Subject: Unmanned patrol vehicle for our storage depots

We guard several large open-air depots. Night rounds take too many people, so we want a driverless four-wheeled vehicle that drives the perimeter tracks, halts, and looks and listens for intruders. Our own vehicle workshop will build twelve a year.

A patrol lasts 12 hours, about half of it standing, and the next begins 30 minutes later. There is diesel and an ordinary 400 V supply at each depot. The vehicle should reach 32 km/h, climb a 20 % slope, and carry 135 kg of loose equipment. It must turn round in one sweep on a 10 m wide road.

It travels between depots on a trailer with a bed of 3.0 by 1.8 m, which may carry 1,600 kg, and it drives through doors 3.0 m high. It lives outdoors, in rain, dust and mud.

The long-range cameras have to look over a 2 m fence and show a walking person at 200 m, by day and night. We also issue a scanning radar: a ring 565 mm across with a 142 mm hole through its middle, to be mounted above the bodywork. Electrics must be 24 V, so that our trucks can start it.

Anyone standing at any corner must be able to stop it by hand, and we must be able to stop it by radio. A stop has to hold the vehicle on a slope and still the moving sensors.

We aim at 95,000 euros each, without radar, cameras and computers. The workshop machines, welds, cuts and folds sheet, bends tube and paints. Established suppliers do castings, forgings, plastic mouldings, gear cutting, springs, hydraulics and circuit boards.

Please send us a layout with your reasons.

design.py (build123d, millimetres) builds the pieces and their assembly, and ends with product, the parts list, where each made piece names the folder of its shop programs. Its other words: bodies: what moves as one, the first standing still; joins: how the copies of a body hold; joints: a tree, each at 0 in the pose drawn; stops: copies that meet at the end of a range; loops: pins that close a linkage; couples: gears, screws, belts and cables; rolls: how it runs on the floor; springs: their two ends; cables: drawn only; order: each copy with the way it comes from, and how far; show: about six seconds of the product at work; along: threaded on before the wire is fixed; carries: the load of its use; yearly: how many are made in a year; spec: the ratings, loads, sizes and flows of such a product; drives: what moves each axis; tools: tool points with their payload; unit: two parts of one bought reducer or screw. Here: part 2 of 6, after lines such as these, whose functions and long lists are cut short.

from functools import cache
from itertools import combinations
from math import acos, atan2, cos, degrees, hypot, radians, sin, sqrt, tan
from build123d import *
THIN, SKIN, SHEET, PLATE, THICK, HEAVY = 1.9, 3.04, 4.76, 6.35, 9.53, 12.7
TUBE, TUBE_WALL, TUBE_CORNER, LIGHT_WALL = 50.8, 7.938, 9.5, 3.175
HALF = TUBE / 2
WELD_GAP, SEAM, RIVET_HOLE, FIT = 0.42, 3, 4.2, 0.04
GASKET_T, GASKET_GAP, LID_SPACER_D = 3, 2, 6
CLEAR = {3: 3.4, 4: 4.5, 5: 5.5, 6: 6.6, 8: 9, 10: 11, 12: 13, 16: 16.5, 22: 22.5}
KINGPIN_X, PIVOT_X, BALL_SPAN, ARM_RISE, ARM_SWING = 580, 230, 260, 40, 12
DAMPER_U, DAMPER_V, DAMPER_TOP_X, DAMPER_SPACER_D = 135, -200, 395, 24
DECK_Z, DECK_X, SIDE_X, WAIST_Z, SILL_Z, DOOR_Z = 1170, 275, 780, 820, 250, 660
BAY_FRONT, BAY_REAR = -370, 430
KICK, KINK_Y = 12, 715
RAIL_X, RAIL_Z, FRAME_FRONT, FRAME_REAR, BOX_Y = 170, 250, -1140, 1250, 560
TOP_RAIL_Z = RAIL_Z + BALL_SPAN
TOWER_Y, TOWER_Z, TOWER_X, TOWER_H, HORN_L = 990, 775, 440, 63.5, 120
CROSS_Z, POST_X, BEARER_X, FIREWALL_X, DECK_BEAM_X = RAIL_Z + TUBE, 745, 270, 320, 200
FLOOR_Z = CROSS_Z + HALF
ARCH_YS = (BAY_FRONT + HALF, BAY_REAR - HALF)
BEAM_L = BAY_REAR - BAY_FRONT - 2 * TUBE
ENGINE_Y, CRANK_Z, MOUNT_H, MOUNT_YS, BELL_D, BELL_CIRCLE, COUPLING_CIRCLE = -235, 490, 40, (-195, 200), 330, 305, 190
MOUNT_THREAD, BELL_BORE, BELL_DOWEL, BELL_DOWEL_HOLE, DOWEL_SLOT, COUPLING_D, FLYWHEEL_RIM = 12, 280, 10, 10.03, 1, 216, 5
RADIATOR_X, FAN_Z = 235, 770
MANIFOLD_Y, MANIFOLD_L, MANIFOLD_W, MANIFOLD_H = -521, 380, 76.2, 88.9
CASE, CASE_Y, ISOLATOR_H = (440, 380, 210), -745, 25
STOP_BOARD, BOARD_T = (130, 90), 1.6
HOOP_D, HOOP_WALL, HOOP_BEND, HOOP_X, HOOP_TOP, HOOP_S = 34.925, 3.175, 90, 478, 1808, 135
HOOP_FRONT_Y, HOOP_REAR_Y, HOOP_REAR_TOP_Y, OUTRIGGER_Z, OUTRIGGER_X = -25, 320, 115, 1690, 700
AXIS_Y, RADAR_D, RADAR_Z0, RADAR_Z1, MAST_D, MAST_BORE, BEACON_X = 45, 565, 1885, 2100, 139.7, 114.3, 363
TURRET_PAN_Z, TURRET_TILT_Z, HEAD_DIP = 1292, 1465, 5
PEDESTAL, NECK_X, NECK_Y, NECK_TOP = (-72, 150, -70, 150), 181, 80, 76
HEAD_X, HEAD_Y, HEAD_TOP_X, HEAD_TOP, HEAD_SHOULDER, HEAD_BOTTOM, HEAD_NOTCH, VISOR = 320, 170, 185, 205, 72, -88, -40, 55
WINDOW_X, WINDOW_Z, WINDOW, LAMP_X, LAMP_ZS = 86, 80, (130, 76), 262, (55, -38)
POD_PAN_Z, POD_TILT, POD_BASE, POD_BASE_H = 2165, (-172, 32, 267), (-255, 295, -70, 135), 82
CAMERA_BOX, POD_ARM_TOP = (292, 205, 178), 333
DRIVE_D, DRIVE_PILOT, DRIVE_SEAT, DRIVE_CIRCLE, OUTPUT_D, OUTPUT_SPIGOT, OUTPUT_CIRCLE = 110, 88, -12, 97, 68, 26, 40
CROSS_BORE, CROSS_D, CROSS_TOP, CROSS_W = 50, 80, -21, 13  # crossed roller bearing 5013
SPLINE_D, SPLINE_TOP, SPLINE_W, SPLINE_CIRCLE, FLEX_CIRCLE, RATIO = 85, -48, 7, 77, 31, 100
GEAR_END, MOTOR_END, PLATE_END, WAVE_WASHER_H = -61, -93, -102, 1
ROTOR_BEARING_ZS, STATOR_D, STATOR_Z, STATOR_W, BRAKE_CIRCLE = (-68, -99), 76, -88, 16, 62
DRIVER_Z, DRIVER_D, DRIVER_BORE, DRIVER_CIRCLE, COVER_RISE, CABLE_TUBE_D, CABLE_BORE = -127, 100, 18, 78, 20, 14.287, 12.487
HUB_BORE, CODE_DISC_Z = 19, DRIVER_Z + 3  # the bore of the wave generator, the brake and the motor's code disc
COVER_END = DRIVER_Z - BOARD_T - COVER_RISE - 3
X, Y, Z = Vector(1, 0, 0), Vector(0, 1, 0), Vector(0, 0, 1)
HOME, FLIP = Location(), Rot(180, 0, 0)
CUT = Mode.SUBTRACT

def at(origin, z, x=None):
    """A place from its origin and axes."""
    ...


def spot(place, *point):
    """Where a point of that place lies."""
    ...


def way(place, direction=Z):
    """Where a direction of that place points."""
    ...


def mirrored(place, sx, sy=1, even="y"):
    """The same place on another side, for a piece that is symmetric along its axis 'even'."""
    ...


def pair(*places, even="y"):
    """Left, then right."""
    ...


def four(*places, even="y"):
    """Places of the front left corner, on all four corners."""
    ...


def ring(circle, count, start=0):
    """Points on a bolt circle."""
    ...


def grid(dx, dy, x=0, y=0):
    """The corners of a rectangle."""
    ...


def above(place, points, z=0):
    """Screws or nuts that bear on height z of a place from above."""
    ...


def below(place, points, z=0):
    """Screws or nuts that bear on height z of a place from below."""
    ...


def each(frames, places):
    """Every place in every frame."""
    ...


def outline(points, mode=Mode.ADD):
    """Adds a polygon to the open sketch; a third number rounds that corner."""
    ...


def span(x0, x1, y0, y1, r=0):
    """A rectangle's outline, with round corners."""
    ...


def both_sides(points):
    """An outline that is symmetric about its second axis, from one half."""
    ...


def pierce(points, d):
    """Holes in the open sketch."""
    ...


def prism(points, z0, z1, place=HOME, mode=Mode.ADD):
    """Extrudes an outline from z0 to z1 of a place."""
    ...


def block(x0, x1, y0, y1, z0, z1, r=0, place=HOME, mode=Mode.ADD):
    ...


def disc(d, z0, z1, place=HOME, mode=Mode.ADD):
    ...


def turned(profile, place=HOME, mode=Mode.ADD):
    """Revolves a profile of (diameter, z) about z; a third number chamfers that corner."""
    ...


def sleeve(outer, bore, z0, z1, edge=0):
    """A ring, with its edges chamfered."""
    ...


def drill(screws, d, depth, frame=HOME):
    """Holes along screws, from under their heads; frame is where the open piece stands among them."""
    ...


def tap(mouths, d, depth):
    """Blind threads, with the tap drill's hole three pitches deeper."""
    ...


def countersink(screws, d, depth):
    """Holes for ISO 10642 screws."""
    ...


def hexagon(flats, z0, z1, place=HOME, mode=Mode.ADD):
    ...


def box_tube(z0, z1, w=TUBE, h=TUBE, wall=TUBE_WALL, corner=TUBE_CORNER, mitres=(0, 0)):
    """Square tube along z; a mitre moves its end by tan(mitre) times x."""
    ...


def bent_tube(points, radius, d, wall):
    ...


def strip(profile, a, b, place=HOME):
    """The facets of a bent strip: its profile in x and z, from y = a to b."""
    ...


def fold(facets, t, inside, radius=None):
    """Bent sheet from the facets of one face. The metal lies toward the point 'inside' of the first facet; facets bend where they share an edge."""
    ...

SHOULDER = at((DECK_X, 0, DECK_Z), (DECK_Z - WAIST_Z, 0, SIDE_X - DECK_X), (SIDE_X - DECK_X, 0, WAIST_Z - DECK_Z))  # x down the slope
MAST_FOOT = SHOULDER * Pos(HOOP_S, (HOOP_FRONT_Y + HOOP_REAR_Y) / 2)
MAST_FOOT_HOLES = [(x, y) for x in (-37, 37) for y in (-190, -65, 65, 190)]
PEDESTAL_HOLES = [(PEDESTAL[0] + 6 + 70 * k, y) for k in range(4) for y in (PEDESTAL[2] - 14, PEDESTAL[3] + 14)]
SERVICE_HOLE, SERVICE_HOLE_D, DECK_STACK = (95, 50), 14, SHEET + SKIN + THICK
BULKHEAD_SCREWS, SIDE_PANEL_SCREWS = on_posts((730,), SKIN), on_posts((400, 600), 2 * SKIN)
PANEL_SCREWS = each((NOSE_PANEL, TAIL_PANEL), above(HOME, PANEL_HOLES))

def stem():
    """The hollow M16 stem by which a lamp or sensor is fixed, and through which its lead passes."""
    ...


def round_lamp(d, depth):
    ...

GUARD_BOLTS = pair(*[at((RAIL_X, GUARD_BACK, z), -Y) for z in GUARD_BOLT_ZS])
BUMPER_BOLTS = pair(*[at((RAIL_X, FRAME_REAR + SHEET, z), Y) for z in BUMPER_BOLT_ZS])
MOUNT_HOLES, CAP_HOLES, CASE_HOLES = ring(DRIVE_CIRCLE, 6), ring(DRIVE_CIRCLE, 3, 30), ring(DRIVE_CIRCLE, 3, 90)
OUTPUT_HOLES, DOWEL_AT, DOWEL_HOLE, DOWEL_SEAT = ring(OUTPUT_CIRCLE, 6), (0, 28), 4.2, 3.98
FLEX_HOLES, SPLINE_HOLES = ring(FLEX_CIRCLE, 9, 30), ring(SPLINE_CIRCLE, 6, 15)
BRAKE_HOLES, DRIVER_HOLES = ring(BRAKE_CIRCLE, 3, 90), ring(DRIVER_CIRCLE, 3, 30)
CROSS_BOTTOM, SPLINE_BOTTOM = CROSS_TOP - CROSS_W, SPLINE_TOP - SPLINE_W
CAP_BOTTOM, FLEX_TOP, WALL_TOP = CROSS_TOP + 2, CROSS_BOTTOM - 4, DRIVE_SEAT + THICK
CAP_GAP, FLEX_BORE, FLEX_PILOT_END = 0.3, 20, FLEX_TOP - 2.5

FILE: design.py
BRAKE_END, LEAD_AT, BRAKE_LEAD, PLUG_AT, SUPPLY_HEADER = PLATE_END - 13, (-39, 0), (45, 0), (0, 32), (0, 43)
SLIP_RING, SLIP_RING_HOLES, SLIP_RING_FLANGE, SLIP_RING_L = Pos(0, 0, COVER_END) * FLIP, ring(35, 3, 90), 2.5, 42
ROTOR_SEAT, IDLER_SEAT, FLOATING_SEAT = 32.04, 46.98, 32.02  # F7 for the bearing 6804 that is bonded, N7 for the 6005, G7 for the 6804 that floats
MOUNT_SCREWS = above(HOME, MOUNT_HOLES, WALL_TOP)


def drive_seat(place=HOME):
    """Cuts the pilot bore and countersunk holes of a wall that carries a drive; place is the drive's output face."""
    drill([place * Pos(0, 0, WALL_TOP)], DRIVE_PILOT, THICK)
    countersink(each([place], MOUNT_SCREWS), 5, THICK)


def output_seat(place, t):
    """Cuts the holes of a wall that a drive turns."""
    top = place * Pos(0, 0, t)
    drill([top], OUTPUT_SPIGOT + 0.25, t)
    drill(above(top, OUTPUT_HOLES), CLEAR[6], t)
    drill(above(top, [DOWEL_AT]), DOWEL_HOLE, t)


def make_output_flange():
    """Its inner spigot passes through the clamp ring and centres the flexspline."""
    with BuildPart() as flange:
        turned([(13, 3, 0.5), (OUTPUT_SPIGOT, 3, 0.5), (OUTPUT_SPIGOT, 0), (OUTPUT_D, 0, 1), (OUTPUT_D, CROSS_TOP + 1.5, 1), (58, CROSS_TOP + 1.5), (58, CROSS_TOP),
                (CROSS_BORE + 0.012, CROSS_TOP), (CROSS_BORE + 0.012, CROSS_BOTTOM, 0.5), (FLEX_BORE - 0.02, CROSS_BOTTOM), (FLEX_BORE - 0.02, FLEX_PILOT_END, 0.5),
                (CABLE_TUBE_D + 0.04, FLEX_PILOT_END, 0.5), (CABLE_TUBE_D + 0.04, CROSS_TOP), (13, CROSS_TOP)])
        tap(above(HOME, OUTPUT_HOLES), 6, 12)
        tap(below(HOME, FLEX_HOLES, CROSS_BOTTOM), 4, 10)
        drill(above(HOME, [DOWEL_AT]), DOWEL_SEAT, 10)
    return flange.part


def make_dowel(d=4, length=12):
    with BuildPart() as pin:
        turned([(0, 0), (d, 0, d / 10), (d, length, d / 10), (0, length)])
    return pin.part


def make_cable_tube():
    with BuildPart() as tube:
        sleeve(CABLE_TUBE_D, CABLE_BORE, COVER_END + 1, CROSS_TOP, 0.3)
    return tube.part


def make_clamp_ring():
    with BuildPart() as clamp:
        sleeve(58, FLEX_BORE + 0.2, FLEX_TOP, CROSS_BOTTOM, 0.4)
        drill(above(HOME, FLEX_HOLES, CROSS_BOTTOM), CLEAR[4], 4)
    return clamp.part


def make_seal_cap():
    """Its spigot clamps the output bearing; its flange stands clear of the gear housing."""
    with BuildPart() as cap:
        turned([(CROSS_D, -4, 0.5), (DRIVE_PILOT - FIT, -4, 0.5), (DRIVE_PILOT - FIT, DRIVE_SEAT), (DRIVE_D, DRIVE_SEAT, 0.5), (DRIVE_D, CAP_BOTTOM + CAP_GAP, 0.5), (CROSS_D - 0.05, CAP_BOTTOM + CAP_GAP),
                (CROSS_D - 0.05, CROSS_TOP, 0.4), (71, CROSS_TOP), (71, DRIVE_SEAT), (CROSS_D, DRIVE_SEAT)])
        drill(above(HOME, MOUNT_HOLES, DRIVE_SEAT), CLEAR[5], 8)
        countersink(above(HOME, CAP_HOLES, DRIVE_SEAT), 3, 8)
    return cap.part


def lip_seal(outer, shaft, width):
    with BuildPart() as seal:
        turned([(outer, 0), (outer, width), (shaft + 2, width), (shaft, width / 2), (shaft, 1), (shaft + 3, 1), (shaft + 4, width - 2), (outer - 3, width - 2), (outer - 3, 0)])
    return seal.part


def make_drive_seal():
    return lip_seal(CROSS_D, OUTPUT_D, 7)


def make_gear_housing():
    with BuildPart() as housing:
        turned([(CROSS_D, CAP_BOTTOM, 0.5), (DRIVE_D, CAP_BOTTOM, 0.5), (DRIVE_D, GEAR_END, 0.5), (SPLINE_D, GEAR_END, 0.5), (SPLINE_D, SPLINE_TOP), (70, SPLINE_TOP), (70, CROSS_BOTTOM), (CROSS_D, CROSS_BOTTOM)])
        tap(above(HOME, MOUNT_HOLES, CAP_BOTTOM), 5, 11)
        tap(above(HOME, CAP_HOLES, CAP_BOTTOM), 3, 7)
        tap(below(HOME, SPLINE_HOLES, SPLINE_TOP), 3, 7)
        tap(below(HOME, CASE_HOLES, GEAR_END), 4, 12)
    return housing.part


def bearing_ring(outer, bore, width):
    with BuildPart() as race:
        sleeve(outer, bore, 0, width, 0.3)
    return race.part


def make_cross_roller_outer():
    with BuildPart() as race:
        turned([(CROSS_D, 0, 0.5), (CROSS_D, CROSS_W, 0.5), (68, CROSS_W), (68, 10), (74, CROSS_W / 2), (68, 3), (68, 0)])
    return race.part


def make_cross_roller_inner():
    with BuildPart() as race:
        turned([(CROSS_BORE, 0, 0.5), (61, 0), (61, 3), (67.9, 3), (73.9, CROSS_W / 2), (67.9, 10), (61, 10), (61, CROSS_W), (CROSS_BORE, CROSS_W, 0.5)])
    return race.part


def make_flexspline():
    with BuildPart() as cup:
        turned([(FLEX_BORE, FLEX_TOP), (41, FLEX_TOP), (41, FLEX_TOP - 1), (62, FLEX_TOP - 1), (62, SPLINE_BOTTOM), (60.8, SPLINE_BOTTOM), (60.8, FLEX_TOP - 1.8), (41, FLEX_TOP - 1.8), (41, FLEX_TOP - 3), (FLEX_BORE, FLEX_TOP - 3)])
        drill(above(HOME, FLEX_HOLES, FLEX_TOP), CLEAR[4], 3)
    return cup.part


def make_circular_spline():
    with BuildPart() as spline:
        sleeve(SPLINE_D - 0.02, 62.2, SPLINE_BOTTOM, SPLINE_TOP, 0.3)
        drill(above(HOME, SPLINE_HOLES, SPLINE_TOP), CLEAR[3], SPLINE_W)
    return spline.part


def make_wave_generator():
    with BuildPart() as cam:
        sleeve(60.7, HUB_BORE, SPLINE_BOTTOM, SPLINE_TOP, 0.3)
    return cam.part


def make_motor_housing():
    top, seat = GEAR_END + 2, ROTOR_BEARING_ZS[0]
    with BuildPart() as housing:
        turned([(28.5, top), (SPLINE_D - 0.04, top, 0.4), (SPLINE_D - 0.04, GEAR_END), (DRIVE_D, GEAR_END, 0.5), (DRIVE_D, MOTOR_END, 0.5), (90, MOTOR_END, 0.5), (90, STATOR_Z),
                (STATOR_D + 0.04, STATOR_Z, 0.5), (STATOR_D + 0.04, STATOR_Z + STATOR_W), (70, STATOR_Z + STATOR_W), (70, seat), (ROTOR_SEAT, seat, 0.5), (ROTOR_SEAT, seat + 7), (28.5, seat + 7)])
        drill(below(HOME, CASE_HOLES, MOTOR_END), CLEAR[4], GEAR_END - MOTOR_END)
    return housing.part


def make_bearing_plate():
    """Its rim pilots in the motor housing; the rear bearing floats in it, against a wave washer."""
    face, floor, rim = ROTOR_BEARING_ZS[1] + 7, ROTOR_BEARING_ZS[1] - WAVE_WASHER_H, STATOR_Z - 0.5
    with BuildPart() as plate:
        turned([(FLOATING_SEAT, face, 0.5), (85, face), (85, rim), (89.96, rim, 0.4), (89.96, MOTOR_END), (DRIVE_D, MOTOR_END, 0.5), (DRIVE_D, PLATE_END, 0.5), (27, PLATE_END), (27, floor), (FLOATING_SEAT, floor)])
        drill(below(HOME, CASE_HOLES, PLATE_END), CLEAR[4], face - PLATE_END)
        drill(below(HOME, BRAKE_HOLES + DRIVER_HOLES, PLATE_END), 3, face - PLATE_END)
        drill(below(HOME, [LEAD_AT], PLATE_END), CLEAR[5], face - PLATE_END)
    return plate.part


def make_wave_washer():
    with BuildPart() as washer:
        sleeve(31.5, 26.5, -WAVE_WASHER_H, 0)
    return washer.part


def make_rotor_shaft():
    front, rear, seat = ROTOR_BEARING_ZS[0], ROTOR_BEARING_ZS[1] + 7, HUB_BORE - FIT
    with BuildPart() as shaft:
        turned([(16, SPLINE_TOP, 0.3), (seat, SPLINE_TOP, 0.3), (seat, SPLINE_BOTTOM), (20.01, SPLINE_BOTTOM), (20.01, front), (23, front), (23, front - 1), (26, front - 1), (26, STATOR_Z + STATOR_W), (23, STATOR_Z + STATOR_W),
                (23, rear, 0.3), (20.01, rear), (20.01, PLATE_END - 1), (seat, PLATE_END - 1), (seat, CODE_DISC_Z, 0.3), (16, CODE_DISC_Z, 0.3)])
    return shaft.part


def make_stator():
    with BuildPart() as stator:
        sleeve(STATOR_D, 43, STATOR_Z, STATOR_Z + STATOR_W)
        with PolarLocations(28, 12):
            Box(11, 3, 4 * abs(STATOR_Z), mode=CUT)
    return stator.part


def make_magnet_rotor():
    return bearing_ring(42, 23.04, STATOR_W)


def make_brake_coil():
    with BuildPart() as coil:
        turned([(22, PLATE_END), (70, PLATE_END), (70, PLATE_END - 3), (54, PLATE_END - 3), (54, BRAKE_END), (28, BRAKE_END), (28, BRAKE_END + 2), (48, BRAKE_END + 2), (48, BRAKE_END + 4.2), (28, BRAKE_END + 4.2),
                (28, PLATE_END - 1), (22, PLATE_END - 1)])
        drill(below(HOME, BRAKE_HOLES, PLATE_END - 3), CLEAR[3], 3)
    return coil.part


def make_brake_disc():
    with BuildPart() as lining:
        sleeve(26, HUB_BORE, BRAKE_END, PLATE_END - 3)
        sleeve(46, HUB_BORE, BRAKE_END + 2.1, BRAKE_END + 4.1)
    return lining.part


def make_motor_encoder_ring():
    """An optical code disc on its hub: it has no field to disturb the output's magnetic ring."""
    with BuildPart() as code:
        turned([(HUB_BORE, 0), (40, 0), (40, 1), (26, 1), (26, 6), (HUB_BORE, 6)])
    return code.part


def make_output_encoder_ring():
    return bearing_ring(29, CABLE_TUBE_D + 0.04, 4)


def make_driver_board():
    with BuildPart() as board:
        with BuildSketch():
            Circle(DRIVER_D / 2)
            pierce([(0, 0)], DRIVER_BORE)
            pierce([(x, -y) for x, y in DRIVER_HOLES], 3.2)
            pierce([(0, 4.32 - SUPPLY_HEADER[1])], 3)  # the peg of the Micro-Fit header
        extrude(amount=BOARD_T)
    return board.part


def make_drive_cover():
    with BuildPart() as cover:
        turned([(15, COVER_END), (DRIVE_D, COVER_END, 1), (DRIVE_D, PLATE_END, 0.3), (DRIVE_D - 5, PLATE_END, 0.3), (DRIVE_D - 5, COVER_END + 3), (15, COVER_END + 3)])
        drill(below(HOME, DRIVER_HOLES, COVER_END), CLEAR[3], 3)
        drill(below(HOME, [PLUG_AT], COVER_END), 10, 3)
        drill(above(SLIP_RING, SLIP_RING_HOLES), 3, 3)
    return cover.part


def make_slip_ring():
    """A capsule under a pan drive's cover; z runs away from the drive."""
    with BuildPart() as capsule:
        turned([(12.1, 0), (44, 0), (44, SLIP_RING_FLANGE), (22, SLIP_RING_FLANGE), (22, SLIP_RING_L, 1), (0, SLIP_RING_L), (0, 34), (16, 34), (16, 4), (12.1, 4)])
        drill(above(HOME, SLIP_RING_HOLES, SLIP_RING_FLANGE), CLEAR[3], SLIP_RING_FLANGE)
    return capsule.part


def make_slip_ring_rotor():
    """Its stub sits in the end of the cable tube, which turns it."""
    with BuildPart() as rotor:
        turned([(0, -10), (CABLE_BORE - FIT, -10, 0.5), (CABLE_BORE - FIT, -0.5), (12, -0.5), (12, 4.05), (15.9, 4.05), (15.9, 33.95), (0, 33.95)])
    return rotor.part


def make_drive_socket():
    with BuildPart() as socket:
        turned([(6, -5), (10, -5), (10, 0), (14, 0), (14, 3), (12, 3), (12, 9), (6, 9)])
    return socket.part


# ---------------------------------------------------------------- Hoop, platform and radar

def hoop_path(y_foot, y_top):
    foot = spot(SHOULDER, HOOP_S, y_foot, SHEET + PLATE)
    knee = foot + way(SHOULDER) * ((HOOP_X - foot.X) / way(SHOULDER).X)
    return both_sides([tuple(foot), tuple(knee), (HOOP_X, y_top, HOOP_TOP)])


FRONT_HOOP, REAR_HOOP = hoop_path(HOOP_FRONT_Y, HOOP_FRONT_Y), hoop_path(HOOP_REAR_Y, HOOP_REAR_TOP_Y)
SADDLE_X, SADDLE_Z = 300, HOOP_TOP + HOOP_D / 2
PLATFORM = Pos(0, AXIS_Y, SADDLE_Z + HEAVY)
PLATFORM_HOLES, RADAR_HOLES, MAST_HOLES = grid(2 * SADDLE_X, 64), grid(280, 250), ring((MAST_D + MAST_BORE) / 2, 6, 30)
MAST_L = POD_PAN_Z + DRIVE_SEAT - spot(PLATFORM).Z - THICK
RADAR = PLATFORM * Pos(0, 0, THICK)
MAST_SADDLE_X, MAST_SADDLE_YS, MICROPHONE_X, RADAR_LEAD_X = 90, (-85, -30, 30, 85), 150, -130
MAST_SADDLE_HOLES = [(s * MAST_SADDLE_X, y) for s in (1, -1) for y in MAST_SADDLE_YS]
BEACONS = above(RADAR, [(BEACON_X, 0), (-BEACON_X, 0)])
MICROPHONE = PLATFORM * Pos(MICROPHONE_X, 0) * FLIP
OUTRIGGERS = pair(Pos(HOOP_X, 0, OUTRIGGER_Z))
READER_AT, WHIP_AT = (OUTRIGGER_X - HOOP_X - 45, 75), (-2, HOOP_FRONT_Y - 42)
READERS = pair(OUTRIGGERS[0] * Pos(*READER_AT, PLATE))


def rear_leg_y(z):
    _, (_, y0, z0), (_, y1, z1) = REAR_HOOP[:3]
    return y0 + (y1 - y0) * (z - z0) / (z1 - z0)


REAR_LEG_HALF = HOOP_D / 2 * hypot(1, rear_leg_y(1) - rear_leg_y(0))


def make_front_hoop():
    with BuildPart() as hoop:
        bent_tube(FRONT_HOOP, HOOP_BEND, HOOP_D, HOOP_WALL)
    return hoop.part


def make_rear_hoop():
    with BuildPart() as hoop:
        bent_tube(REAR_HOOP, HOOP_BEND, HOOP_D, HOOP_WALL)
    return hoop.part


def make_hoop_foot():
    with BuildPart() as foot:
        with BuildSketch():
            outline(span(-49, 49, -208, 208, 12))
            pierce(MAST_FOOT_HOLES, CLEAR[8])
        extrude(amount=PLATE)
    return foot.part


def make_hoop_gusset():
    x = (HOOP_REAR_Y - HOOP_FRONT_Y - HOOP_D) / 2 - 0.3
    with BuildPart() as gusset:
        with BuildSketch():
            outline(span(-x, x, 0, 105))
            with Locations((-88, 54), (0, 54), (88, 54)):
                Circle(29, mode=CUT)
        extrude(amount=SHEET / 2, both=True)
    return gusset.part


def make_hoop_tie():
    front = HOOP_FRONT_Y + HOOP_D / 2
    with BuildPart() as tie:
        prism([(front, -48), *((rear_leg_y(OUTRIGGER_Z + z) - REAR_LEG_HALF, z) for z in (-48, 0)), (front, 0)], -SHEET / 2, SHEET / 2)
    return tie.part


def make_outrigger():
    """Forks round both legs, with an arm for a tag reader and an ear for a whip."""
    x, rear = OUTRIGGER_X - HOOP_X, rear_leg_y(OUTRIGGER_Z + PLATE / 2)
    u, v = WHIP_AT
    with BuildPart() as arm:
        with BuildSketch():
            outline([(-22, v - 20, 10), (40, v - 20, 10), (40, READER_AT[1] - 32, 15), (x, READER_AT[1] - 32, 8), (x, READER_AT[1] + 32, 8), (40, READER_AT[1] + 32, 15), (40, rear + 20, 8),
                     (2, rear + 20), (2, rear - 24), (-22, rear - 24, 6), (-22, HOOP_FRONT_Y + 24, 4), (0, HOOP_FRONT_Y + 24 - 6.2), (0, HOOP_FRONT_Y - 18), (-22, HOOP_FRONT_Y - 20)])
            pierce([(0, HOOP_FRONT_Y)], HOOP_D + 0.2)
            pierce([(0, rear)], 2 * REAR_LEG_HALF + 2.4)
            pierce([READER_AT, WHIP_AT], CLEAR[16])
        extrude(amount=PLATE / 2, both=True)
    return arm.part


def make_tag_reader():
    with BuildPart() as reader:
        block(-30, 30, -42, 42, 0, 62, 8)
        block(-16, 16, 42, 70, 14, 46, 5)
        for s in (-1, 1):
            disc(7, 0, 160, Pos(s * 22 - 10, s * 28, 55) * Rot(s * 9, -s * 7, 0))
        stem()
    return reader.part


def make_front_whip():
    with BuildPart() as whip:
        turned([(0, 0), (26, 0), (26, 30), (20, 36), (20, 300, 4), (0, 300)])
        stem()
    return whip.part


def make_saddle():
    with BuildPart() as saddle:
        with BuildSketch():
            outline(span(-25, 25, HOOP_FRONT_Y - AXIS_Y - 18, HOOP_REAR_TOP_Y - AXIS_Y + 18, 6))
            pierce([(0, y) for _, y in PLATFORM_HOLES[::2]], 8)
        extrude(amount=HEAVY)
    return saddle.part


def make_mast_saddle():
    """Bridges both hoops close beside the mast, and takes its pitching moment"""
    with BuildPart() as saddle:
        with BuildSketch():
            outline(span(-16, 16, MAST_SADDLE_YS[0] - 15, MAST_SADDLE_YS[-1] + 15, 6))
            pierce([(0, y) for y in MAST_SADDLE_YS], 8)
        extrude(amount=HEAVY)
    return saddle.part


def make_platform():
    with BuildPart() as platform:
        with BuildSketch():
            Circle(215)
            outline(span(-BEACON_X - 34, BEACON_X + 34, -56, 56, 25))
            pierce(RADAR_HOLES, CLEAR[8])
            pierce(MAST_HOLES, CLEAR[6])
            pierce([(BEACON_X, 0), (-BEACON_X, 0), (MICROPHONE_X, 0)], CLEAR[16])
            pierce([(0, 0)], 90)
            pierce([(RADAR_LEAD_X, 0)], 30)
        extrude(amount=THICK)
        countersink(above(HOME, PLATFORM_HOLES + MAST_SADDLE_HOLES, THICK), 8, THICK)
    return platform.part


def make_microphone():
    return round_lamp(70, 56)


# The mast and the antenna inside the radome
def make_mast():
    with BuildPart() as mast:
        sleeve(MAST_D, MAST_BORE, 0, MAST_L)
        tap(above(HOME, MAST_HOLES, MAST_L) + below(HOME, MAST_HOLES), 6, 14)
    return mast.part


def make_mast_cap():
    with BuildPart() as cap:
        disc(230, DRIVE_SEAT, WALL_TOP)
        drive_seat()
        countersink(above(HOME, MAST_HOLES, WALL_TOP), 6, THICK)
    return cap.part


RADAR_FOOT, RADAR_BORE = spot(RADAR).Z, MAST_D + 2


def make_radar_base():
    rim, top = RADAR_Z0 - RADAR_FOOT, RADAR_Z1 - RADAR_FOOT + 34
    with BuildPart() as base:
        turned([(RADAR_BORE, 0), (470, 0), (480, rim - 8), (RADAR_D, rim - 8), (RADAR_D, rim), (200, rim), (200, rim + 20), (160, rim + 20), (160, top), (RADAR_BORE, top)])
        drill(below(HOME, RADAR_HOLES), 8, 16)
        drill(below(HOME, [(MICROPHONE_X, 0), (RADAR_LEAD_X, 0)]), 34, 20)
    return base.part


def make_radome():
    rim, top = RADAR_Z0 - RADAR_FOOT, RADAR_Z1 - RADAR_FOOT
    with BuildPart() as dome:
        turned([(RADAR_D, rim), (RADAR_D, top - 4), (300, top + 6), (280, top + 40), (RADAR_BORE, top + 40), (RADAR_BORE, top + 34), (272, top + 34), (292, top), (RADAR_D - 10, top - 10), (RADAR_D - 10, rim)])
        fillet(dome.edges().filter_by(GeomType.CIRCLE).filter_by(lambda e: e.radius > RADAR_D / 2 - 1).sort_by(Axis.Z)[-1], 12)
    return dome.part


def make_radar_antenna():
    z = RADAR_Z0 - RADAR_FOOT + 20.1
    with BuildPart() as antenna:
        sleeve(210, 160.2, z, z + 40)
        block(-70, 70, 95, 230, z + 5, z + 95, 10)
        block(-40, 40, -195, -95, z + 5, z + 25)
        prism([(-170, -165), (-90, -195), (0, -205), (90, -195), (170, -165), (168, -155), (88, -185), (0, -195), (-88, -185), (-168, -155)], z + 5, z + 165)
    return antenna.part


# ---------------------------------------------------------------- Turret

TURRET = Pos(0, AXIS_Y, TURRET_PAN_Z)
NECK_H = TURRET_TILT_Z - TURRET_PAN_Z
NECK = Pos(0, AXIS_Y, TURRET_TILT_Z)
HEAD = NECK * Rot(HEAD_DIP, 0, 0)
TILT_SIDES = [at((NECK_X, 0, 0), X, Y), at((-NECK_X, 0, 0), -X, -Y)]  # y up
PEDESTAL_FOOT = DECK_Z + SHEET - TURRET_PAN_Z
JUNCTION = TURRET * at((PEDESTAL[1], 50, -45), X, Y)
NECK_COVER_SCREWS = [at((sx * (NECK_X + DRIVE_SEAT + THICK / 2), sy * NECK_Y, z), Y * sy) for sx in (1, -1) for sy in (1, -1) for z in (-140, -20)]
TRUNNION_HOLES = ring(64, 3, 30)
HEAD_COVER_SCREWS = pair(*[at((HEAD_X, y, HEAD_BOTTOM + 26), X) for y in (-125, 0, 125)])
HEAD_FRONT, HEAD_REAR = at((0, -HEAD_Y, 0), -Y, X), at((0, HEAD_Y, 0), Y, -X)  # outer faces, y up
ILLUMINATORS = [HEAD_FRONT * Pos(sx * LAMP_X, z) for sx in (1, -1) for z in LAMP_ZS]
SHELF_Z, SHELF_REAR, CAMERA_HOLES = 30, -93, [(-22, 0), (22, 0)]
HEAD_CAMERAS = [Pos(sx * WINDOW_X, -125, SHELF_Z) for sx in (1, -1)]
SINK, SINK_W, SINK_L = HEAD_REAR * Pos(0, 85), 300, 215
PROCESSOR_HOLES, HEAD_VENT, VENT_D = [(-70, 0), (70, 0)], Pos(250, -60), 12
BEZEL_HOLES = [(x, WINDOW_Z + y) for x in (-163, 0, 163) for y in (-50, 50)]


def make_pedestal_flange():
    x0, x1, y0, y1 = PEDESTAL
    with BuildPart() as flange:
        with BuildSketch():
            outline(span(x0 - 8, x1 + 8, y0 - 27, y1 + 27, 12))
            pierce(PEDESTAL_HOLES, CLEAR[8])
            pierce([SERVICE_HOLE], SERVICE_HOLE_D)
            pierce([(0, 0)], DRIVE_D + 10)
        extrude(amount=SHEET)
    return flange.part


def pedestal_half(x):
    x0, x1, y0, y1 = PEDESTAL
    seam = (x0 + x1) / 2
    fold(strip([(seam, y0), (x, y0), (x, y1), (seam, y1)], -DRIVE_SEAT, -PEDESTAL_FOOT, Rot(-90, 0, 0)), SHEET, (0, 0, 0))


def make_pedestal_wall():
    with BuildPart() as wall:
        pedestal_half(PEDESTAL[0])
    return wall.part


def make_pedestal_side():
    with BuildPart() as side:
        pedestal_half(PEDESTAL[1])
        drill([JUNCTION], CLEAR[16], SHEET, TURRET)
    return side.part


def make_pedestal_top():
    with BuildPart() as top:
        block(*PEDESTAL, DRIVE_SEAT, WALL_TOP, 10)
        drive_seat()
    return top.part


def make_junction_box():
    with BuildPart() as box:
        block(-112, 128, -18, 36, 0, 36, 5)
        for x in (-75, -35, 25, 80):
            turned([(0, 0), (24, 0), (24, 22), (17, 26), (17, 42), (0, 42)], at((x, -18, 20), -Y))
        stem()
    return box.part


def make_neck_floor():
    x, y = NECK_X + DRIVE_SEAT, NECK_Y - THIN - 0.3
    with BuildPart() as floor:
        block(-x, x, -y, y, 0, THICK)
        output_seat(HOME, THICK)
    return floor.part


def neck_section(y, top):
    return both_sides([(y, -NECK_H), (y, top - 42), (y - 42, top)])


def make_neck_cheek():
    with BuildPart() as cheek:
        prism([(*p, 3) if p[1] > 0 else p for p in neck_section(NECK_Y - THIN, NECK_TOP - THIN)], DRIVE_SEAT, WALL_TOP)
        drive_seat()
        tap([TILT_SIDES[0].inverse() * p * Pos(0, 0, -THIN) for p in NECK_COVER_SCREWS[:4]], 4, 10)
    return cheek.part


def make_neck_cover():
    """One of two halves that meet on top."""
    x = NECK_X + WALL_TOP
    with BuildPart() as cover:
        fold(strip([*neck_section(NECK_Y, NECK_TOP)[:3], (0.2, NECK_TOP)], -x, x, Rot(0, 0, 90)), THIN, (0, 0, 0), 2)
        drill(NECK_COVER_SCREWS, CLEAR[4], THIN)
    return cover.part


# The idler bearing and trunnion that carry the head's right side
def make_idler_housing():
    with BuildPart() as housing:
        turned([(IDLER_SEAT, -4, 0.5), (DRIVE_PILOT - FIT, -4, 0.5), (DRIVE_PILOT - FIT, DRIVE_SEAT), (DRIVE_D, DRIVE_SEAT, 0.5), (DRIVE_D, -22, 0.5), (41, -22, 0.5), (41, -16), (IDLER_SEAT, -16)])
        drill(above(HOME, MOUNT_HOLES, DRIVE_SEAT), 5, 10)
    return housing.part


TRUNNION_GAP = 4
CHEEK_HOLES = [at((s * (NECK_X + SHEET + TRUNNION_GAP * (s < 0)), -110, 75), X * s) for s in (1, -1)]


def make_trunnion():
    """Floats in its bearing; the tilt drive alone locates the head sideways."""
    wall = TRUNNION_GAP + SHEET
    with BuildPart() as stub:
        turned([(14, wall + 5, 0.5), (78, wall + 5, 0.5), (78, wall), (OUTPUT_SPIGOT + 0.1, wall), (OUTPUT_SPIGOT + 0.1, -3), (24.99, -3), (24.99, -19, 1), (14, -19, 0.5)])
        drill(above(HOME, TRUNNION_HOLES, wall + 5), CLEAR[4], 5)
    return stub.part

def head_cheek(side):
    """The inner wall, floor and rim of one side of the head."""
    x, y = NECK_X + TRUNNION_GAP * (side < 0), HEAD_Y - PLATE
    rim = HEAD_X - THIN - 0.4
    with BuildPart() as cheek:
        fold(strip([(side * u, z) for u, z in ((x, 110), (x, HEAD_BOTTOM), (rim, HEAD_BOTTOM), (rim, HEAD_BOTTOM + 42))], -y, y), SHEET, (side * rim, 0, 0))
        if side > 0:
            output_seat(TILT_SIDES[0], SHEET)
        else:
            face = TILT_SIDES[1] * Pos(0, 0, TRUNNION_GAP + SHEET)
            drill([face], OUTPUT_SPIGOT + 0.25, SHEET)
            drill(above(face, TRUNNION_HOLES), 4, SHEET)
        drill(HEAD_COVER_SCREWS, 4, 10)
        drill([CHEEK_HOLES[side < 0]], 20, SHEET)
    return cheek.part


def make_left_head_cheek():
    return head_cheek(1)


def make_right_head_cheek():
    return head_cheek(-1)


def head_section(inset):
    """One side of the cover's section, so far inside its outer face."""
    turn = atan2(HEAD_X - HEAD_TOP_X, HEAD_TOP - HEAD_SHOULDER)
    return [(HEAD_X - inset, HEAD_BOTTOM), (HEAD_X - inset, HEAD_SHOULDER - inset * tan(turn / 2), 8 - inset), (HEAD_TOP_X - inset * tan((radians(90) - turn) / 2), HEAD_TOP - inset, 8 - inset)]


def make_head_seal():
    """Foam tape round the edge of an end plate, which the cover squeezes by a third."""
    with BuildPart() as seal:
        prism(both_sides(head_section(THIN + GASKET_GAP - GASKET_T)) + both_sides(head_section(THIN + GASKET_GAP))[::-1], -PLATE, 0)
    return seal.part


def head_face():
    foot, *roof = head_section(THIN + GASKET_GAP)
    outline(both_sides([(NECK_X, HEAD_NOTCH), (NECK_X, HEAD_BOTTOM), foot, *roof]))


def make_head_front():
    with BuildPart() as front:
        with BuildSketch(Plane.XY.offset(-PLATE)):
            head_face()
            with Locations((WINDOW_X, WINDOW_Z), (-WINDOW_X, WINDOW_Z)):
                RectangleRounded(WINDOW[0] - 6, WINDOW[1] - 6, 4, mode=CUT)
            pierce(BEZEL_HOLES, 4)
        extrude(amount=PLATE)
        drill(ILLUMINATORS, CLEAR[16], PLATE, HEAD_FRONT)
    return front.part


def make_head_rear():
    with BuildPart() as rear:
        with BuildSketch(Plane.XY.offset(-PLATE)):
            head_face()
        extrude(amount=PLATE)
        drill(above(SINK, SINK_HOLES), 5, PLATE, HEAD_REAR)
        countersink(above(HEAD_REAR.inverse() * SINK, PROCESSOR_HOLES), 5, PLATE)
        drill([HEAD_VENT], VENT_D, PLATE)
    return rear.part


# The shelf and cameras inside the head
def make_camera_shelf():
    with BuildPart() as shelf:
        block(-NECK_X - TRUNNION_GAP, NECK_X, PLATE - HEAD_Y, SHELF_REAR, SHELF_Z - SHEET, SHELF_Z)
        drill(each(HEAD_CAMERAS, above(HOME, CAMERA_HOLES)), CLEAR[5], SHEET)
    return shelf.part


def make_head_floor():
    """Closes the head underneath: from the shelf, over the neck, to the rear plate."""
    y = -SHELF_REAR - THIN
    profile = [(-y, SHELF_Z - 16), (-y, 40), (-40, y), (40, y), (y, 40), (y, 8), (HEAD_Y - PLATE, 8)]
    with BuildPart() as sheet:
        fold(strip(profile, -NECK_X, NECK_X + TRUNNION_GAP, Rot(0, 0, 90)), THIN, (0, -HEAD_Y, 0), 2)
    return sheet.part


def make_head_cover():
    section = both_sides([(HEAD_X, HEAD_BOTTOM, 0), (HEAD_X, HEAD_SHOULDER, 0), (HEAD_TOP_X, HEAD_TOP, VISOR)])
    facets = [[(x0, -HEAD_Y - v0, z0), (x1, -HEAD_Y - v1, z1), (x1, HEAD_Y, z1), (x0, HEAD_Y, z0)] for (x0, z0, v0), (x1, z1, v1) in zip(section, section[1:])]
    with BuildPart() as cover:
        fold(facets, THIN, (0, 0, 0), 6)
        drill(HEAD_COVER_SCREWS, CLEAR[4], THIN)
    return cover.part


def make_bezel():
    with BuildPart() as bezel:
        with BuildSketch():
            outline(span(-172, 172, WINDOW_Z - 59, WINDOW_Z + 59, 5))
            with Locations((WINDOW_X, WINDOW_Z), (-WINDOW_X, WINDOW_Z)):
                RectangleRounded(WINDOW[0] + 0.6, WINDOW[1] + 0.6, 4, mode=CUT)
            pierce(BEZEL_HOLES, CLEAR[4])
        extrude(amount=SHEET)
    return bezel.part


@cache
def make_head_window():
    with BuildPart() as pane:
        block(-WINDOW[0] / 2, WINDOW[0] / 2, -WINDOW[1] / 2, WINDOW[1] / 2, 0, 3, 4)
    return pane.part


def make_vent():
    """A membrane that passes vapour and keeps water out"""
    with BuildPart() as plug:
        disc(VENT_D, -6, 0)
        hexagon(16, 0, 3)
        turned([(0, 3), (15, 3), (15, 6, 1), (0, 6)])
    return plug.part


def make_illuminator():
    with BuildPart() as lamp:
        turned([(0, 0), (62, 0), (62, 9, 1), (52, 9), (46, 3), (0, 5)])
        stem()
    return lamp.part


@cache
def make_camera(w, length, h, lens, axis):
    """Stands on z = 0 and looks along -y."""
    with BuildPart() as camera:
        block(-w / 2, w / 2, -length / 2, length / 2, 0, h, 5)
        turned([(0, 0), (lens, 0), (lens, 8), (lens - 8, 8), (lens - 12, 4), (0, 6)], at((0, -length / 2, axis), -Y))
        drill(below(HOME, CAMERA_HOLES), 5, 10)
    return camera.part


SINK_BASE, SINK_FINS = 6, 16
SINK_SECTION = [(SINK_W / 2, 0), (-SINK_W / 2, 0)] + [p for k in range(SINK_FINS) for x in [-SINK_W / 2 + k * (SINK_W - 4) / (SINK_FINS - 1)]
                                                      for p in ((x, SINK_BASE), (x, 24), (x + 4, 24), (x + 4, SINK_BASE))][1:-1]
SINK_HOLES = grid(12 * (SINK_W - 4) / (SINK_FINS - 1), 160)


def make_heat_sink():
    with BuildPart() as sink:
        prism(SINK_SECTION, -SINK_L / 2, SINK_L / 2, Rot(90, 0, 0))
        drill(above(HOME, SINK_HOLES, SINK_BASE), CLEAR[5], SINK_BASE)
    return sink.part


@cache
def make_unit(w, length, h, holes):
    """A boxed electronic unit with two tapped holes underneath, cooling grooves on top and a socket in front."""
    with BuildPart() as unit:
        block(-w / 2, w / 2, -length / 2, length / 2, 0, h, 4)
        with Locations((0, 0, h)), GridLocations(16, 0, int(w / 16) - 1, 1):
            Box(7, length, 8, mode=CUT)
        disc(16, 0, 8, at((0, -length / 2, h / 2), -Y))
        drill(below(HOME, [(-holes / 2, 0), (holes / 2, 0)]), 5, 12)
    return unit.part


# ---------------------------------------------------------------- Camera pod

POD = Pos(0, AXIS_Y, POD_PAN_Z)
POD_DRIVE = at(POD_TILT, X, Y)  # y up
CAMERA = POD * Pos(*POD_TILT)
ARM_X0, ARM_X1, ARM_OUT = POD_TILT[0] + DRIVE_SEAT, POD_TILT[0] + WALL_TOP, POD_BASE[0] + 6
POD_WALL_XS = (POD_BASE[0], ARM_X1 + 30, POD_BASE[1] - THICK)
POD_LID_Z, SHIELD_GAP, POD_SKIRT, SKIRT_GAP = POD_BASE_H + GASKET_GAP, GASKET_GAP + SKIN, 28, 3
POD_LID_SCREWS = [Pos(x + THICK / 2, y, POD_LID_Z + SKIN) for x in POD_WALL_XS[1:] for y in (POD_BASE[2] + 12, POD_BASE[3] - 12)]
ARM_COVER_SCREWS = [at((ARM_X0 + THICK / 2, y, z), Y * s) for y, s in ((POD_BASE[2] + SHEET - THIN, -1), (POD_BASE[3] - SHEET + THIN, 1)) for z in (110, 200, 300)]
POD_BOX, POD_BOX_AT, DRIVE_BOX = (152.4, 177.8, 110), (205, 32), (177.8, 127, 116)
POD_CONTROLLER = Pos(*POD_BOX_AT, SHEET) * Rot(0, 0, -90)
CAMERA_Y, CAMERA_Z0, CAMERA_Z1 = CAMERA_BOX[1] / 2, -92, CAMERA_BOX[2] - 92
CAMERA_FRONT = at((0, -CAMERA_Y, 0), -Y, X)  # outer face, y up
POD_WINDOWS = {"thermal": (105, -18, 92), "daylight": (205, 42, 66)}  # x, z, diameter
POD_CAMERAS = [Pos(x, -8, CAMERA_Z0 + SHEET) for x, _, _ in POD_WINDOWS.values()]
WIPER, WIPER_PARKED, WIPER_REACH, WIPER_SWEEP = CAMERA_FRONT * Pos(250, -12), Rot(0, 0, 166), 185, 33
SHIELD_SCREWS = [Pos(x, s * (CAMERA_Y - THICK / 2), CAMERA_Z1 + SHIELD_GAP) for x in (20, CAMERA_BOX[0] / 2, CAMERA_BOX[0] - 20) for s in (-1, 1)]
CAMERA_BACK, CAMERA_VENT = Pos(0, CAMERA_BOX[1] - THICK) * CAMERA_FRONT, Pos(250, -70, -THICK) * FLIP
POD_SHELF_SCREWS = below(HOME, [(-225, -40), (-225, 20)], -SHEET)


def make_pod_tray():
    x0, x1, y0, y1 = POD_BASE
    with BuildPart() as tray:
        fold(strip([(y0, POD_BASE_H), (y0, 0), (y1, 0), (y1, POD_BASE_H)], -x1, -x0, Rot(0, 0, 90)), SHEET, (0, 0, 40))
        output_seat(HOME, SHEET)
        drill(POD_SHELF_SCREWS, 4, 2 * SHEET)
        drill([Pos(-215, 100, SHEET)], 8, SHEET)  # drains the arm's foot
        drill(below(POD_CONTROLLER, [(-45, 0), (45, 0)], -SHEET), CLEAR[5], SHEET)
    return tray.part


def tray_section(top):
    y0, y1 = POD_BASE[2] + SHEET, POD_BASE[3] - SHEET
    return [(y0, SHEET, 6.5), (y1, SHEET, 6.5), (y1, top), (y0, top)]


def make_pod_wall():
    """Closes an end of the tray."""
    with BuildPart() as wall:
        prism(tray_section(POD_BASE_H), 0, THICK)
        tap([at((p.position.Y, POD_BASE_H, THICK / 2), Y) for p in POD_LID_SCREWS[:2]], 4, 10)
    return wall.part


# The rib and the cable ways inside the pod
def make_pod_rib():
    with BuildPart() as rib:
        prism(tray_section(POD_BASE_H), 0, THICK)
        tap([at((p.position.Y, POD_BASE_H, THICK / 2), Y) for p in POD_LID_SCREWS[:2]], 4, 10)
        block(-25, 90, 22, 62, 0, THICK, 15, mode=CUT)
    return rib.part


def make_pod_arm():
    y, z = POD_TILT[1:]
    with BuildPart() as arm:
        with BuildSketch(Plane.XY.offset(DRIVE_SEAT)):
            outline([(p[0] - y, p[1] - z, *p[2:]) for p in tray_section(POD_ARM_TOP)])
            outline(span(-25 - y, 90 - y, 22 - z, 62 - z, 15), CUT)
        extrude(amount=THICK)
        drive_seat()
        tap([POD_DRIVE.inverse() * p * Pos(0, 0, -THIN) for p in ARM_COVER_SCREWS], 4, 10)
    return arm.part


def make_arm_cover():
    y0, y1 = POD_BASE[2] + SHEET - THIN, POD_BASE[3] - SHEET + THIN
    with BuildPart() as cover:
        fold(strip([(ARM_X1, y0), (ARM_OUT, y0), (ARM_OUT, y1), (ARM_X1, y1)], -POD_ARM_TOP, -POD_BASE_H, Rot(-90, 0, 0)), THIN, (ARM_X0, 0, 0), 2)
        drill([POD_DRIVE * Pos(0, 0, ARM_OUT + THIN - POD_TILT[0])], DRIVE_D + 4, THIN)
        block(-86, -64, -40, 40, ARM_OUT - POD_TILT[0], ARM_OUT + THIN - POD_TILT[0], 10, POD_DRIVE, CUT)
        drill(ARM_COVER_SCREWS, CLEAR[4], THIN)
    return cover.part


def make_arm_cap():
    with BuildPart() as cap:
        block(ARM_OUT, ARM_X1, POD_BASE[2] + SHEET - THIN, POD_BASE[3] - SHEET + THIN, POD_ARM_TOP, POD_ARM_TOP + THIN, 4)
    return cap.part


def can(w, h, length):
    with BuildPart() as tube:
        box_tube(0, length, w, h, LIGHT_WALL, 6)
    return tube.part


def can_end(w, h):
    with BuildPart() as end:
        block(-w / 2, w / 2, -h / 2, h / 2, 0, SKIN, 6)
    return end.part


def make_drive_box():
    return can(*DRIVE_BOX)


def make_drive_box_end():
    return can_end(*DRIVE_BOX[:2])


def make_pod_box():
    return can(*POD_BOX)


def make_pod_box_end():
    return can_end(*POD_BOX[:2])


def make_pod_fin():
    """A slanted shade under the drive box, for a searchlight."""
    with BuildPart() as fin:
        prism([(0, -118), (0, 0), (-122, 0), (-150, 14, 10), (-156, -12, 10)], 0, SHEET)
    return fin.part


def make_pod_shelf():
    with BuildPart() as shelf:
        with BuildSketch(Plane.XY.offset(-SHEET)):
            outline([(-165, 40, 10), (-165, -190, 10), (-330, -190, 10), (-330, 40, 10)])
            pierce([(p.position.X, p.position.Y) for p in POD_SHELF_SCREWS], CLEAR[4])
        extrude(amount=SHEET)
    return shelf.part


def make_pod_lid():
    """Its skirts hang over the tray's sides, and shed the rain past the gasket."""
    y0, y1, top = POD_BASE[2] - SKIRT_GAP - SKIN, POD_BASE[3] + SKIRT_GAP + SKIN, POD_LID_Z + SKIN
    with BuildPart() as cover:
        fold(strip([(y0, top - POD_SKIRT), (y0, top), (y1, top), (y1, top - POD_SKIRT)], -POD_BASE[1], -ARM_X1 - 0.5, Rot(0, 0, 90)), SKIN, (0, 0, 70))
        block(8 - POD_BOX[0] / 2, POD_BOX[0] / 2 - 8, 8 - POD_BOX[1] / 2, POD_BOX[1] / 2 - 8, POD_LID_Z, top, 8, Pos(*POD_BOX_AT), CUT)
        drill(POD_LID_SCREWS, CLEAR[4], SKIN)
    return cover.part


def gasket(outer, inner, screws):
    with BuildPart() as frame:
        with BuildSketch():
            outline(span(*outer))
            outline(span(*inner, 6), CUT)
            pierce([(p.position.X, p.position.Y) for p in screws], LID_SPACER_D)
        extrude(amount=GASKET_T)
    return frame.part


def make_pod_gasket():
    """Runs on to the arm, and bears on it."""
    _, x1, y0, y1 = POD_BASE
    return gasket((ARM_X1, x1 + 1, y0, y1), (POD_WALL_XS[1] + 16, x1 - 16, y0 + 20, y1 - 20), POD_LID_SCREWS)


def make_camera_gasket():
    return gasket((0, CAMERA_BOX[0], -CAMERA_Y - 2, CAMERA_Y + 2), (12, CAMERA_BOX[0] - 12, 13 - CAMERA_Y, CAMERA_Y - 13), SHIELD_SCREWS)


def make_camera_shell():
    w = CAMERA_BOX[0]
    with BuildPart() as shell:
        fold(strip([(0, CAMERA_Z1), (0, CAMERA_Z0), (w, CAMERA_Z0), (w, CAMERA_Z1)], -CAMERA_Y, CAMERA_Y), SHEET, (w / 2, 0, 0), 12)
        output_seat(at((0, 0, 0), X, Y), SHEET)
        drill(each(POD_CAMERAS, above(HOME, CAMERA_HOLES)), CLEAR[5], SHEET)
    return shell.part


def camera_end():
    x0, x1, z0 = SHEET, CAMERA_BOX[0] - SHEET, CAMERA_Z0 + SHEET
    prism([(x0, z0, 12.5), (x1, z0, 12.5), (x1, CAMERA_Z1), (x0, CAMERA_Z1)], -THICK, 0)
    tap([at((p.position.X, CAMERA_Z1, -THICK / 2), Y) for p in SHIELD_SCREWS[::2]], 4, 10)


def make_camera_front():
    with BuildPart() as front:
        camera_end()
        for x, z, d in POD_WINDOWS.values():
            drill([Pos(x, z)], d - 10, THICK)
        drill([WIPER], CLEAR[16], THICK, CAMERA_FRONT)
    return front.part


def make_camera_back():
    with BuildPart() as back:
        camera_end()
        drill([CAMERA_VENT], VENT_D, THICK)
    return back.part


def make_sunshield():
    """Is also the camera box's lid."""
    x1, top = CAMERA_BOX[0] + 9, CAMERA_Z1 + SHIELD_GAP
    with BuildPart() as shield:
        fold(strip([(-1, top), (x1, top), (x1, top - 28)], -CAMERA_Y - 32, CAMERA_Y + 30), SKIN, (100, 0, 0), 4)
        drill(SHIELD_SCREWS, CLEAR[4], SKIN)
    return shield.part


@cache
def make_pod_window(d):
    with BuildPart() as pane:
        turned([(0, 0), (d, 0), (d, 4, 1), (0, 4)])
    return pane.part


def make_wiper_motor():
    with BuildPart() as motor:
        turned([(0, -THICK - 10), (16, -THICK - 10), (16, 0), (28, 0), (28, 8), (8.05, 8), (8.05, 5.05), (18.1, 5.05), (18.1, 1.95), (0, 1.95)])
    return motor.part


def make_wiper():
    with BuildPart() as wiper:
        turned([(0, 2), (18, 2), (18, 5), (8, 5), (8, 8.05), (24, 8.05), (24, 16, 1), (0, 16)])
        prism([(0, -6), (0, 6), (WIPER_REACH, 3.5), (WIPER_REACH, -3.5)], 10, 15, WIPER_PARKED)
    return wiper.part


def make_wiper_blade():
    with BuildPart() as blade:
        prism(both_sides([(0.5, 3.7), (2.5, 10)]), WIPER_REACH - 85, WIPER_REACH, WIPER_PARKED * at((0, 0, 0), X, Y))
    return blade.part


# ---------------------------------------------------------------- Frame and cage

def along_y(x, y, z):
    return at((x, y, z), Y, X)


def along_x(x, y, z):
    return at((x, y, z), X, Y)


POST_YS = (FRAME_FRONT + HALF, -BOX_Y - HALF, BOX_Y + HALF, FRAME_REAR - HALF)
POST_L, TIE_L, CROSS_X, TOP_RAIL_TOP = BALL_SPAN - TUBE, 2 * RAIL_X - TUBE, POST_X + HALF, TOP_RAIL_Z + HALF
KICKED = Pos(0, -KINK_Y, RAIL_Z) * Rot(-KICK, 0, 0)  # y back along the front kicked rails
KICK_AXIS, FRAME_ENDS = way(KICKED, Y), (-FRAME_FRONT, FRAME_REAR)
LOWER_RAILS = pair(at((RAIL_X, -KINK_Y, RAIL_Z), Y, Z))
KICKED_RAILS = four(KICKED * at((RAIL_X, 0, 0), -Y, Z))
FRONT_RAILS, REAR_RAILS = (pair(along_y(RAIL_X, y, TOP_RAIL_Z), even="x") for y in (FRAME_FRONT, BOX_Y))
BOX_POSTS = pair(*[Pos(RAIL_X, y, RAIL_Z + HALF) for y in POST_YS[1:3]])
FRONT_POSTS, REAR_POSTS = (pair(at((RAIL_X, POST_YS[k], TOP_RAIL_Z - HALF), -Z, Y * s)) for k, s in ((0, 1), (3, -1)))
TOWER_POSTS = pair(*[Pos(RAIL_X, s * TOWER_Y, TOP_RAIL_TOP) for s in (-1, 1)])
END_TIE = KICKED * along_x(HALF - RAIL_X, -395, 0)
TIES = [END_TIE, *(along_x(HALF - RAIL_X, y, RAIL_Z) for y in POST_YS[1:3]), mirrored(END_TIE, 1, -1)]
PANEL_TIES = [at((s * (HALF - RAIL_X), y, TOP_RAIL_Z), X * s, Y * s) for y, s in ((POST_YS[0], 1), (POST_YS[3], -1))]
CROSS_MEMBERS = [along_x(-CROSS_X, y, CROSS_Z) for y in ARCH_YS]
SILLS, BEARERS = (pair(along_y(x, BAY_FRONT + TUBE, CROSS_Z), even="x") for x in (POST_X, BEARER_X))
TOWER_BEAMS = [along_x(-TOWER_X, s * TOWER_Y, TOWER_Z) for s in (-1, 1)]
HORN = at((DAMPER_TOP_X, HALF - TOWER_Y, TOWER_Z), KICK_AXIS, way(KICKED))
CAGE_PADS = pair(*[Pos(POST_X, y, FLOOR_Z) for y in ARCH_YS])
PAD_HOLES, PAD_X = [(-52, 0), (-88, 0)], -106
CAGE_SCREWS = each(CAGE_PADS, above(HOME, PAD_HOLES, HEAVY + THICK))
BELLY_SCREWS = pair(*below(HOME, [(RAIL_X, y) for y in (-640, 0, 640)], RAIL_Z - HALF - PLATE)) + four(*below(KICKED, [(RAIL_X, -340)], -HALF - PLATE))
FLOOR_TOP = FLOOR_Z + SHEET
FLOOR_SCREWS = pair(*above(HOME, [*((x, y) for y in ARCH_YS for x in (370, 600)), (POST_X, -130), (POST_X, 190)], FLOOR_TOP))
MOUNTS = pair(*[Pos(BEARER_X, y, FLOOR_Z) for y in MOUNT_YS])
RADIATOR = Pos(0, ARCH_YS[1], FLOOR_Z)
RADIATOR_FEET = [(s * (RADIATOR_X + 36), 0) for s in (1, -1)]
MANIFOLD = Pos(0, MANIFOLD_Y, RAIL_Z + HALF)
MANIFOLD_HOLES = [(RAIL_X, 22), (-RAIL_X, 22)]
MANIFOLD_SCREWS = above(MANIFOLD, MANIFOLD_HOLES, MANIFOLD_H)
ISOLATOR_HOLES = grid(2 * RAIL_X, 260)
ISOLATORS = above(Pos(0, CASE_Y, TOP_RAIL_TOP), ISOLATOR_HOLES)
SILENCER, SILENCER_HOLES, SILENCER_D, SILENCER_L, SILENCER_STAND = Pos(0, TOWER_Y, TOWER_Z + TOWER_H / 2), [(-200, 0), (200, 0)], 125, 320, 68
TRAY, TRAY_X, TRAY_L, TRAY_LIP = Pos(0, 762, TOP_RAIL_TOP), 215, 395, 45
TRAY_SCREWS = above(TRAY, grid(2 * RAIL_X, 330), SHEET)


def member(length, place=HOME, *threads, h=TUBE, mitres=(0, 0)):
    """A frame tube, with the screws that are tapped into its wall: (screws, thread, how far their heads stand off)."""
    with BuildPart() as tube:
        box_tube(0, length, h=h, mitres=mitres)
        for screws, d, standoff in threads:
            drill(screws, d, standoff + 2 * TUBE_WALL, place)
    return tube.part


def make_lower_rail():
    seats = above(MANIFOLD, MANIFOLD_HOLES[:1])
    return member(2 * KINK_Y, LOWER_RAILS[0], (BELLY_SCREWS, 8, PLATE), (seats, 8, 0), mitres=(KICK / 2, -KICK / 2))


def kicked_rail(end):
    return member((FRAME_ENDS[end] - KINK_Y) / cos(radians(KICK)), KICKED_RAILS[0], (BELLY_SCREWS, 8, PLATE), mitres=(KICK / 2, KICK))


def make_front_kicked_rail():
    return kicked_rail(0)


def make_rear_kicked_rail():
    return kicked_rail(1)


def make_front_rail():
    return member(-BOX_Y - FRAME_FRONT, FRONT_RAILS[0], (ISOLATORS, 8, 0))


def make_rear_rail():
    return member(FRAME_REAR - BOX_Y, REAR_RAILS[0], (TRAY_SCREWS, 8, SHEET))


def end_post(end, place, bolts):
    """Hangs from the top rail, and is mitred onto the kicked one."""
    length = BALL_SPAN - HALF - HALF / cos(radians(KICK)) - (FRAME_ENDS[end] - HALF - KINK_Y) * tan(radians(KICK))
    return member(length, place, (bolts, CLEAR[12], HEAVY + TUBE), mitres=(0, KICK))


def make_front_post():
    return end_post(0, FRONT_POSTS[0], GUARD_BOLTS)


def make_rear_post():
    return end_post(1, REAR_POSTS[0], BUMPER_BOLTS)


def make_tower_post():
    return member(TOWER_Z - TOWER_H / 2 - TOP_RAIL_TOP)


def make_tower_horn():
    return member(HORN_L, mitres=(-KICK, 0))


def make_frame_post():
    return member(POST_L)


def make_tie():
    return member(TIE_L)


def make_panel_tie():
    return member(TIE_L, PANEL_TIES[0], (PANEL_SCREWS, 8, SKIN))


def make_cross_member():
    return member(2 * CROSS_X, CROSS_MEMBERS[1], (FLOOR_SCREWS, 8, SHEET), (above(RADIATOR, RADIATOR_FEET), 8, 0))


def make_sill():
    return member(BEAM_L, SILLS[0], (FLOOR_SCREWS, 8, SHEET))


def make_bearer():
    return member(BEAM_L, BEARERS[0], (MOUNTS, MOUNT_THREAD, 0))


def make_front_tower_beam():
    return member(2 * TOWER_X, h=TOWER_H)


def make_rear_tower_beam():
    return member(2 * TOWER_X, TOWER_BEAMS[1], (above(SILENCER, SILENCER_HOLES), 8, 0), h=TOWER_H)


def cage_plate(t, hole):
    with BuildPart() as plate:
        with BuildSketch():
            outline(span(PAD_X, HALF, -HALF, HALF, TUBE_CORNER))
            pierce(PAD_HOLES, hole)
        extrude(amount=t)
    return plate.part


def make_cage_pad():
    return cage_plate(HEAVY, 10)


def make_cage_foot():
    return cage_plate(THICK, CLEAR[10])


ROOF_PITCH, CAGE_DEPTH = way(SHOULDER).get_angle(Z), SKIN + THICK + HALF
EAVE_MITRE, RIDGE_S = (90 - ROOF_PITCH) / 2, CAGE_DEPTH * tan(radians(ROOF_PITCH / 2))
RIDGE_END = spot(SHOULDER, RIDGE_S, 0, -CAGE_DEPTH)
RAFTER_L = (POST_X - RIDGE_END.X) / cos(radians(ROOF_PITCH))
CAGE_POSTS = [p * Pos(0, 0, HEAVY + THICK) for p in CAGE_PADS]
RAFTERS = pair(*[at(RIDGE_END + Y * y, way(SHOULDER, X), way(SHOULDER)) for y in ARCH_YS])
RIDGES = [at((-RIDGE_END.X, y, RIDGE_END.Z), X, Z) for y in ARCH_YS]
CAGE_BEAMS = pair(along_y(DECK_BEAM_X, BAY_FRONT + TUBE, RIDGE_END.Z), at(spot(SHOULDER, HOOP_S + 17, BAY_FRONT + TUBE, -CAGE_DEPTH), Y, way(SHOULDER)))
MAST_PLATES = pair(MAST_FOOT * Pos(0, 0, -SKIN - THICK))
DOOR_RESTS = pair(*[SHOULDER * Pos(410, y, -SKIN - THICK) for y in ARCH_YS])


def make_cage_post():
    with BuildPart() as post:
        box_tube(0, spot(RAFTERS[0], 0, 0, RAFTER_L).Z - CAGE_POSTS[0].position.Z, mitres=(0, EAVE_MITRE))
        drill(BULKHEAD_SCREWS + SIDE_PANEL_SCREWS, 8, 2 * TUBE, CAGE_POSTS[0])
    return post.part
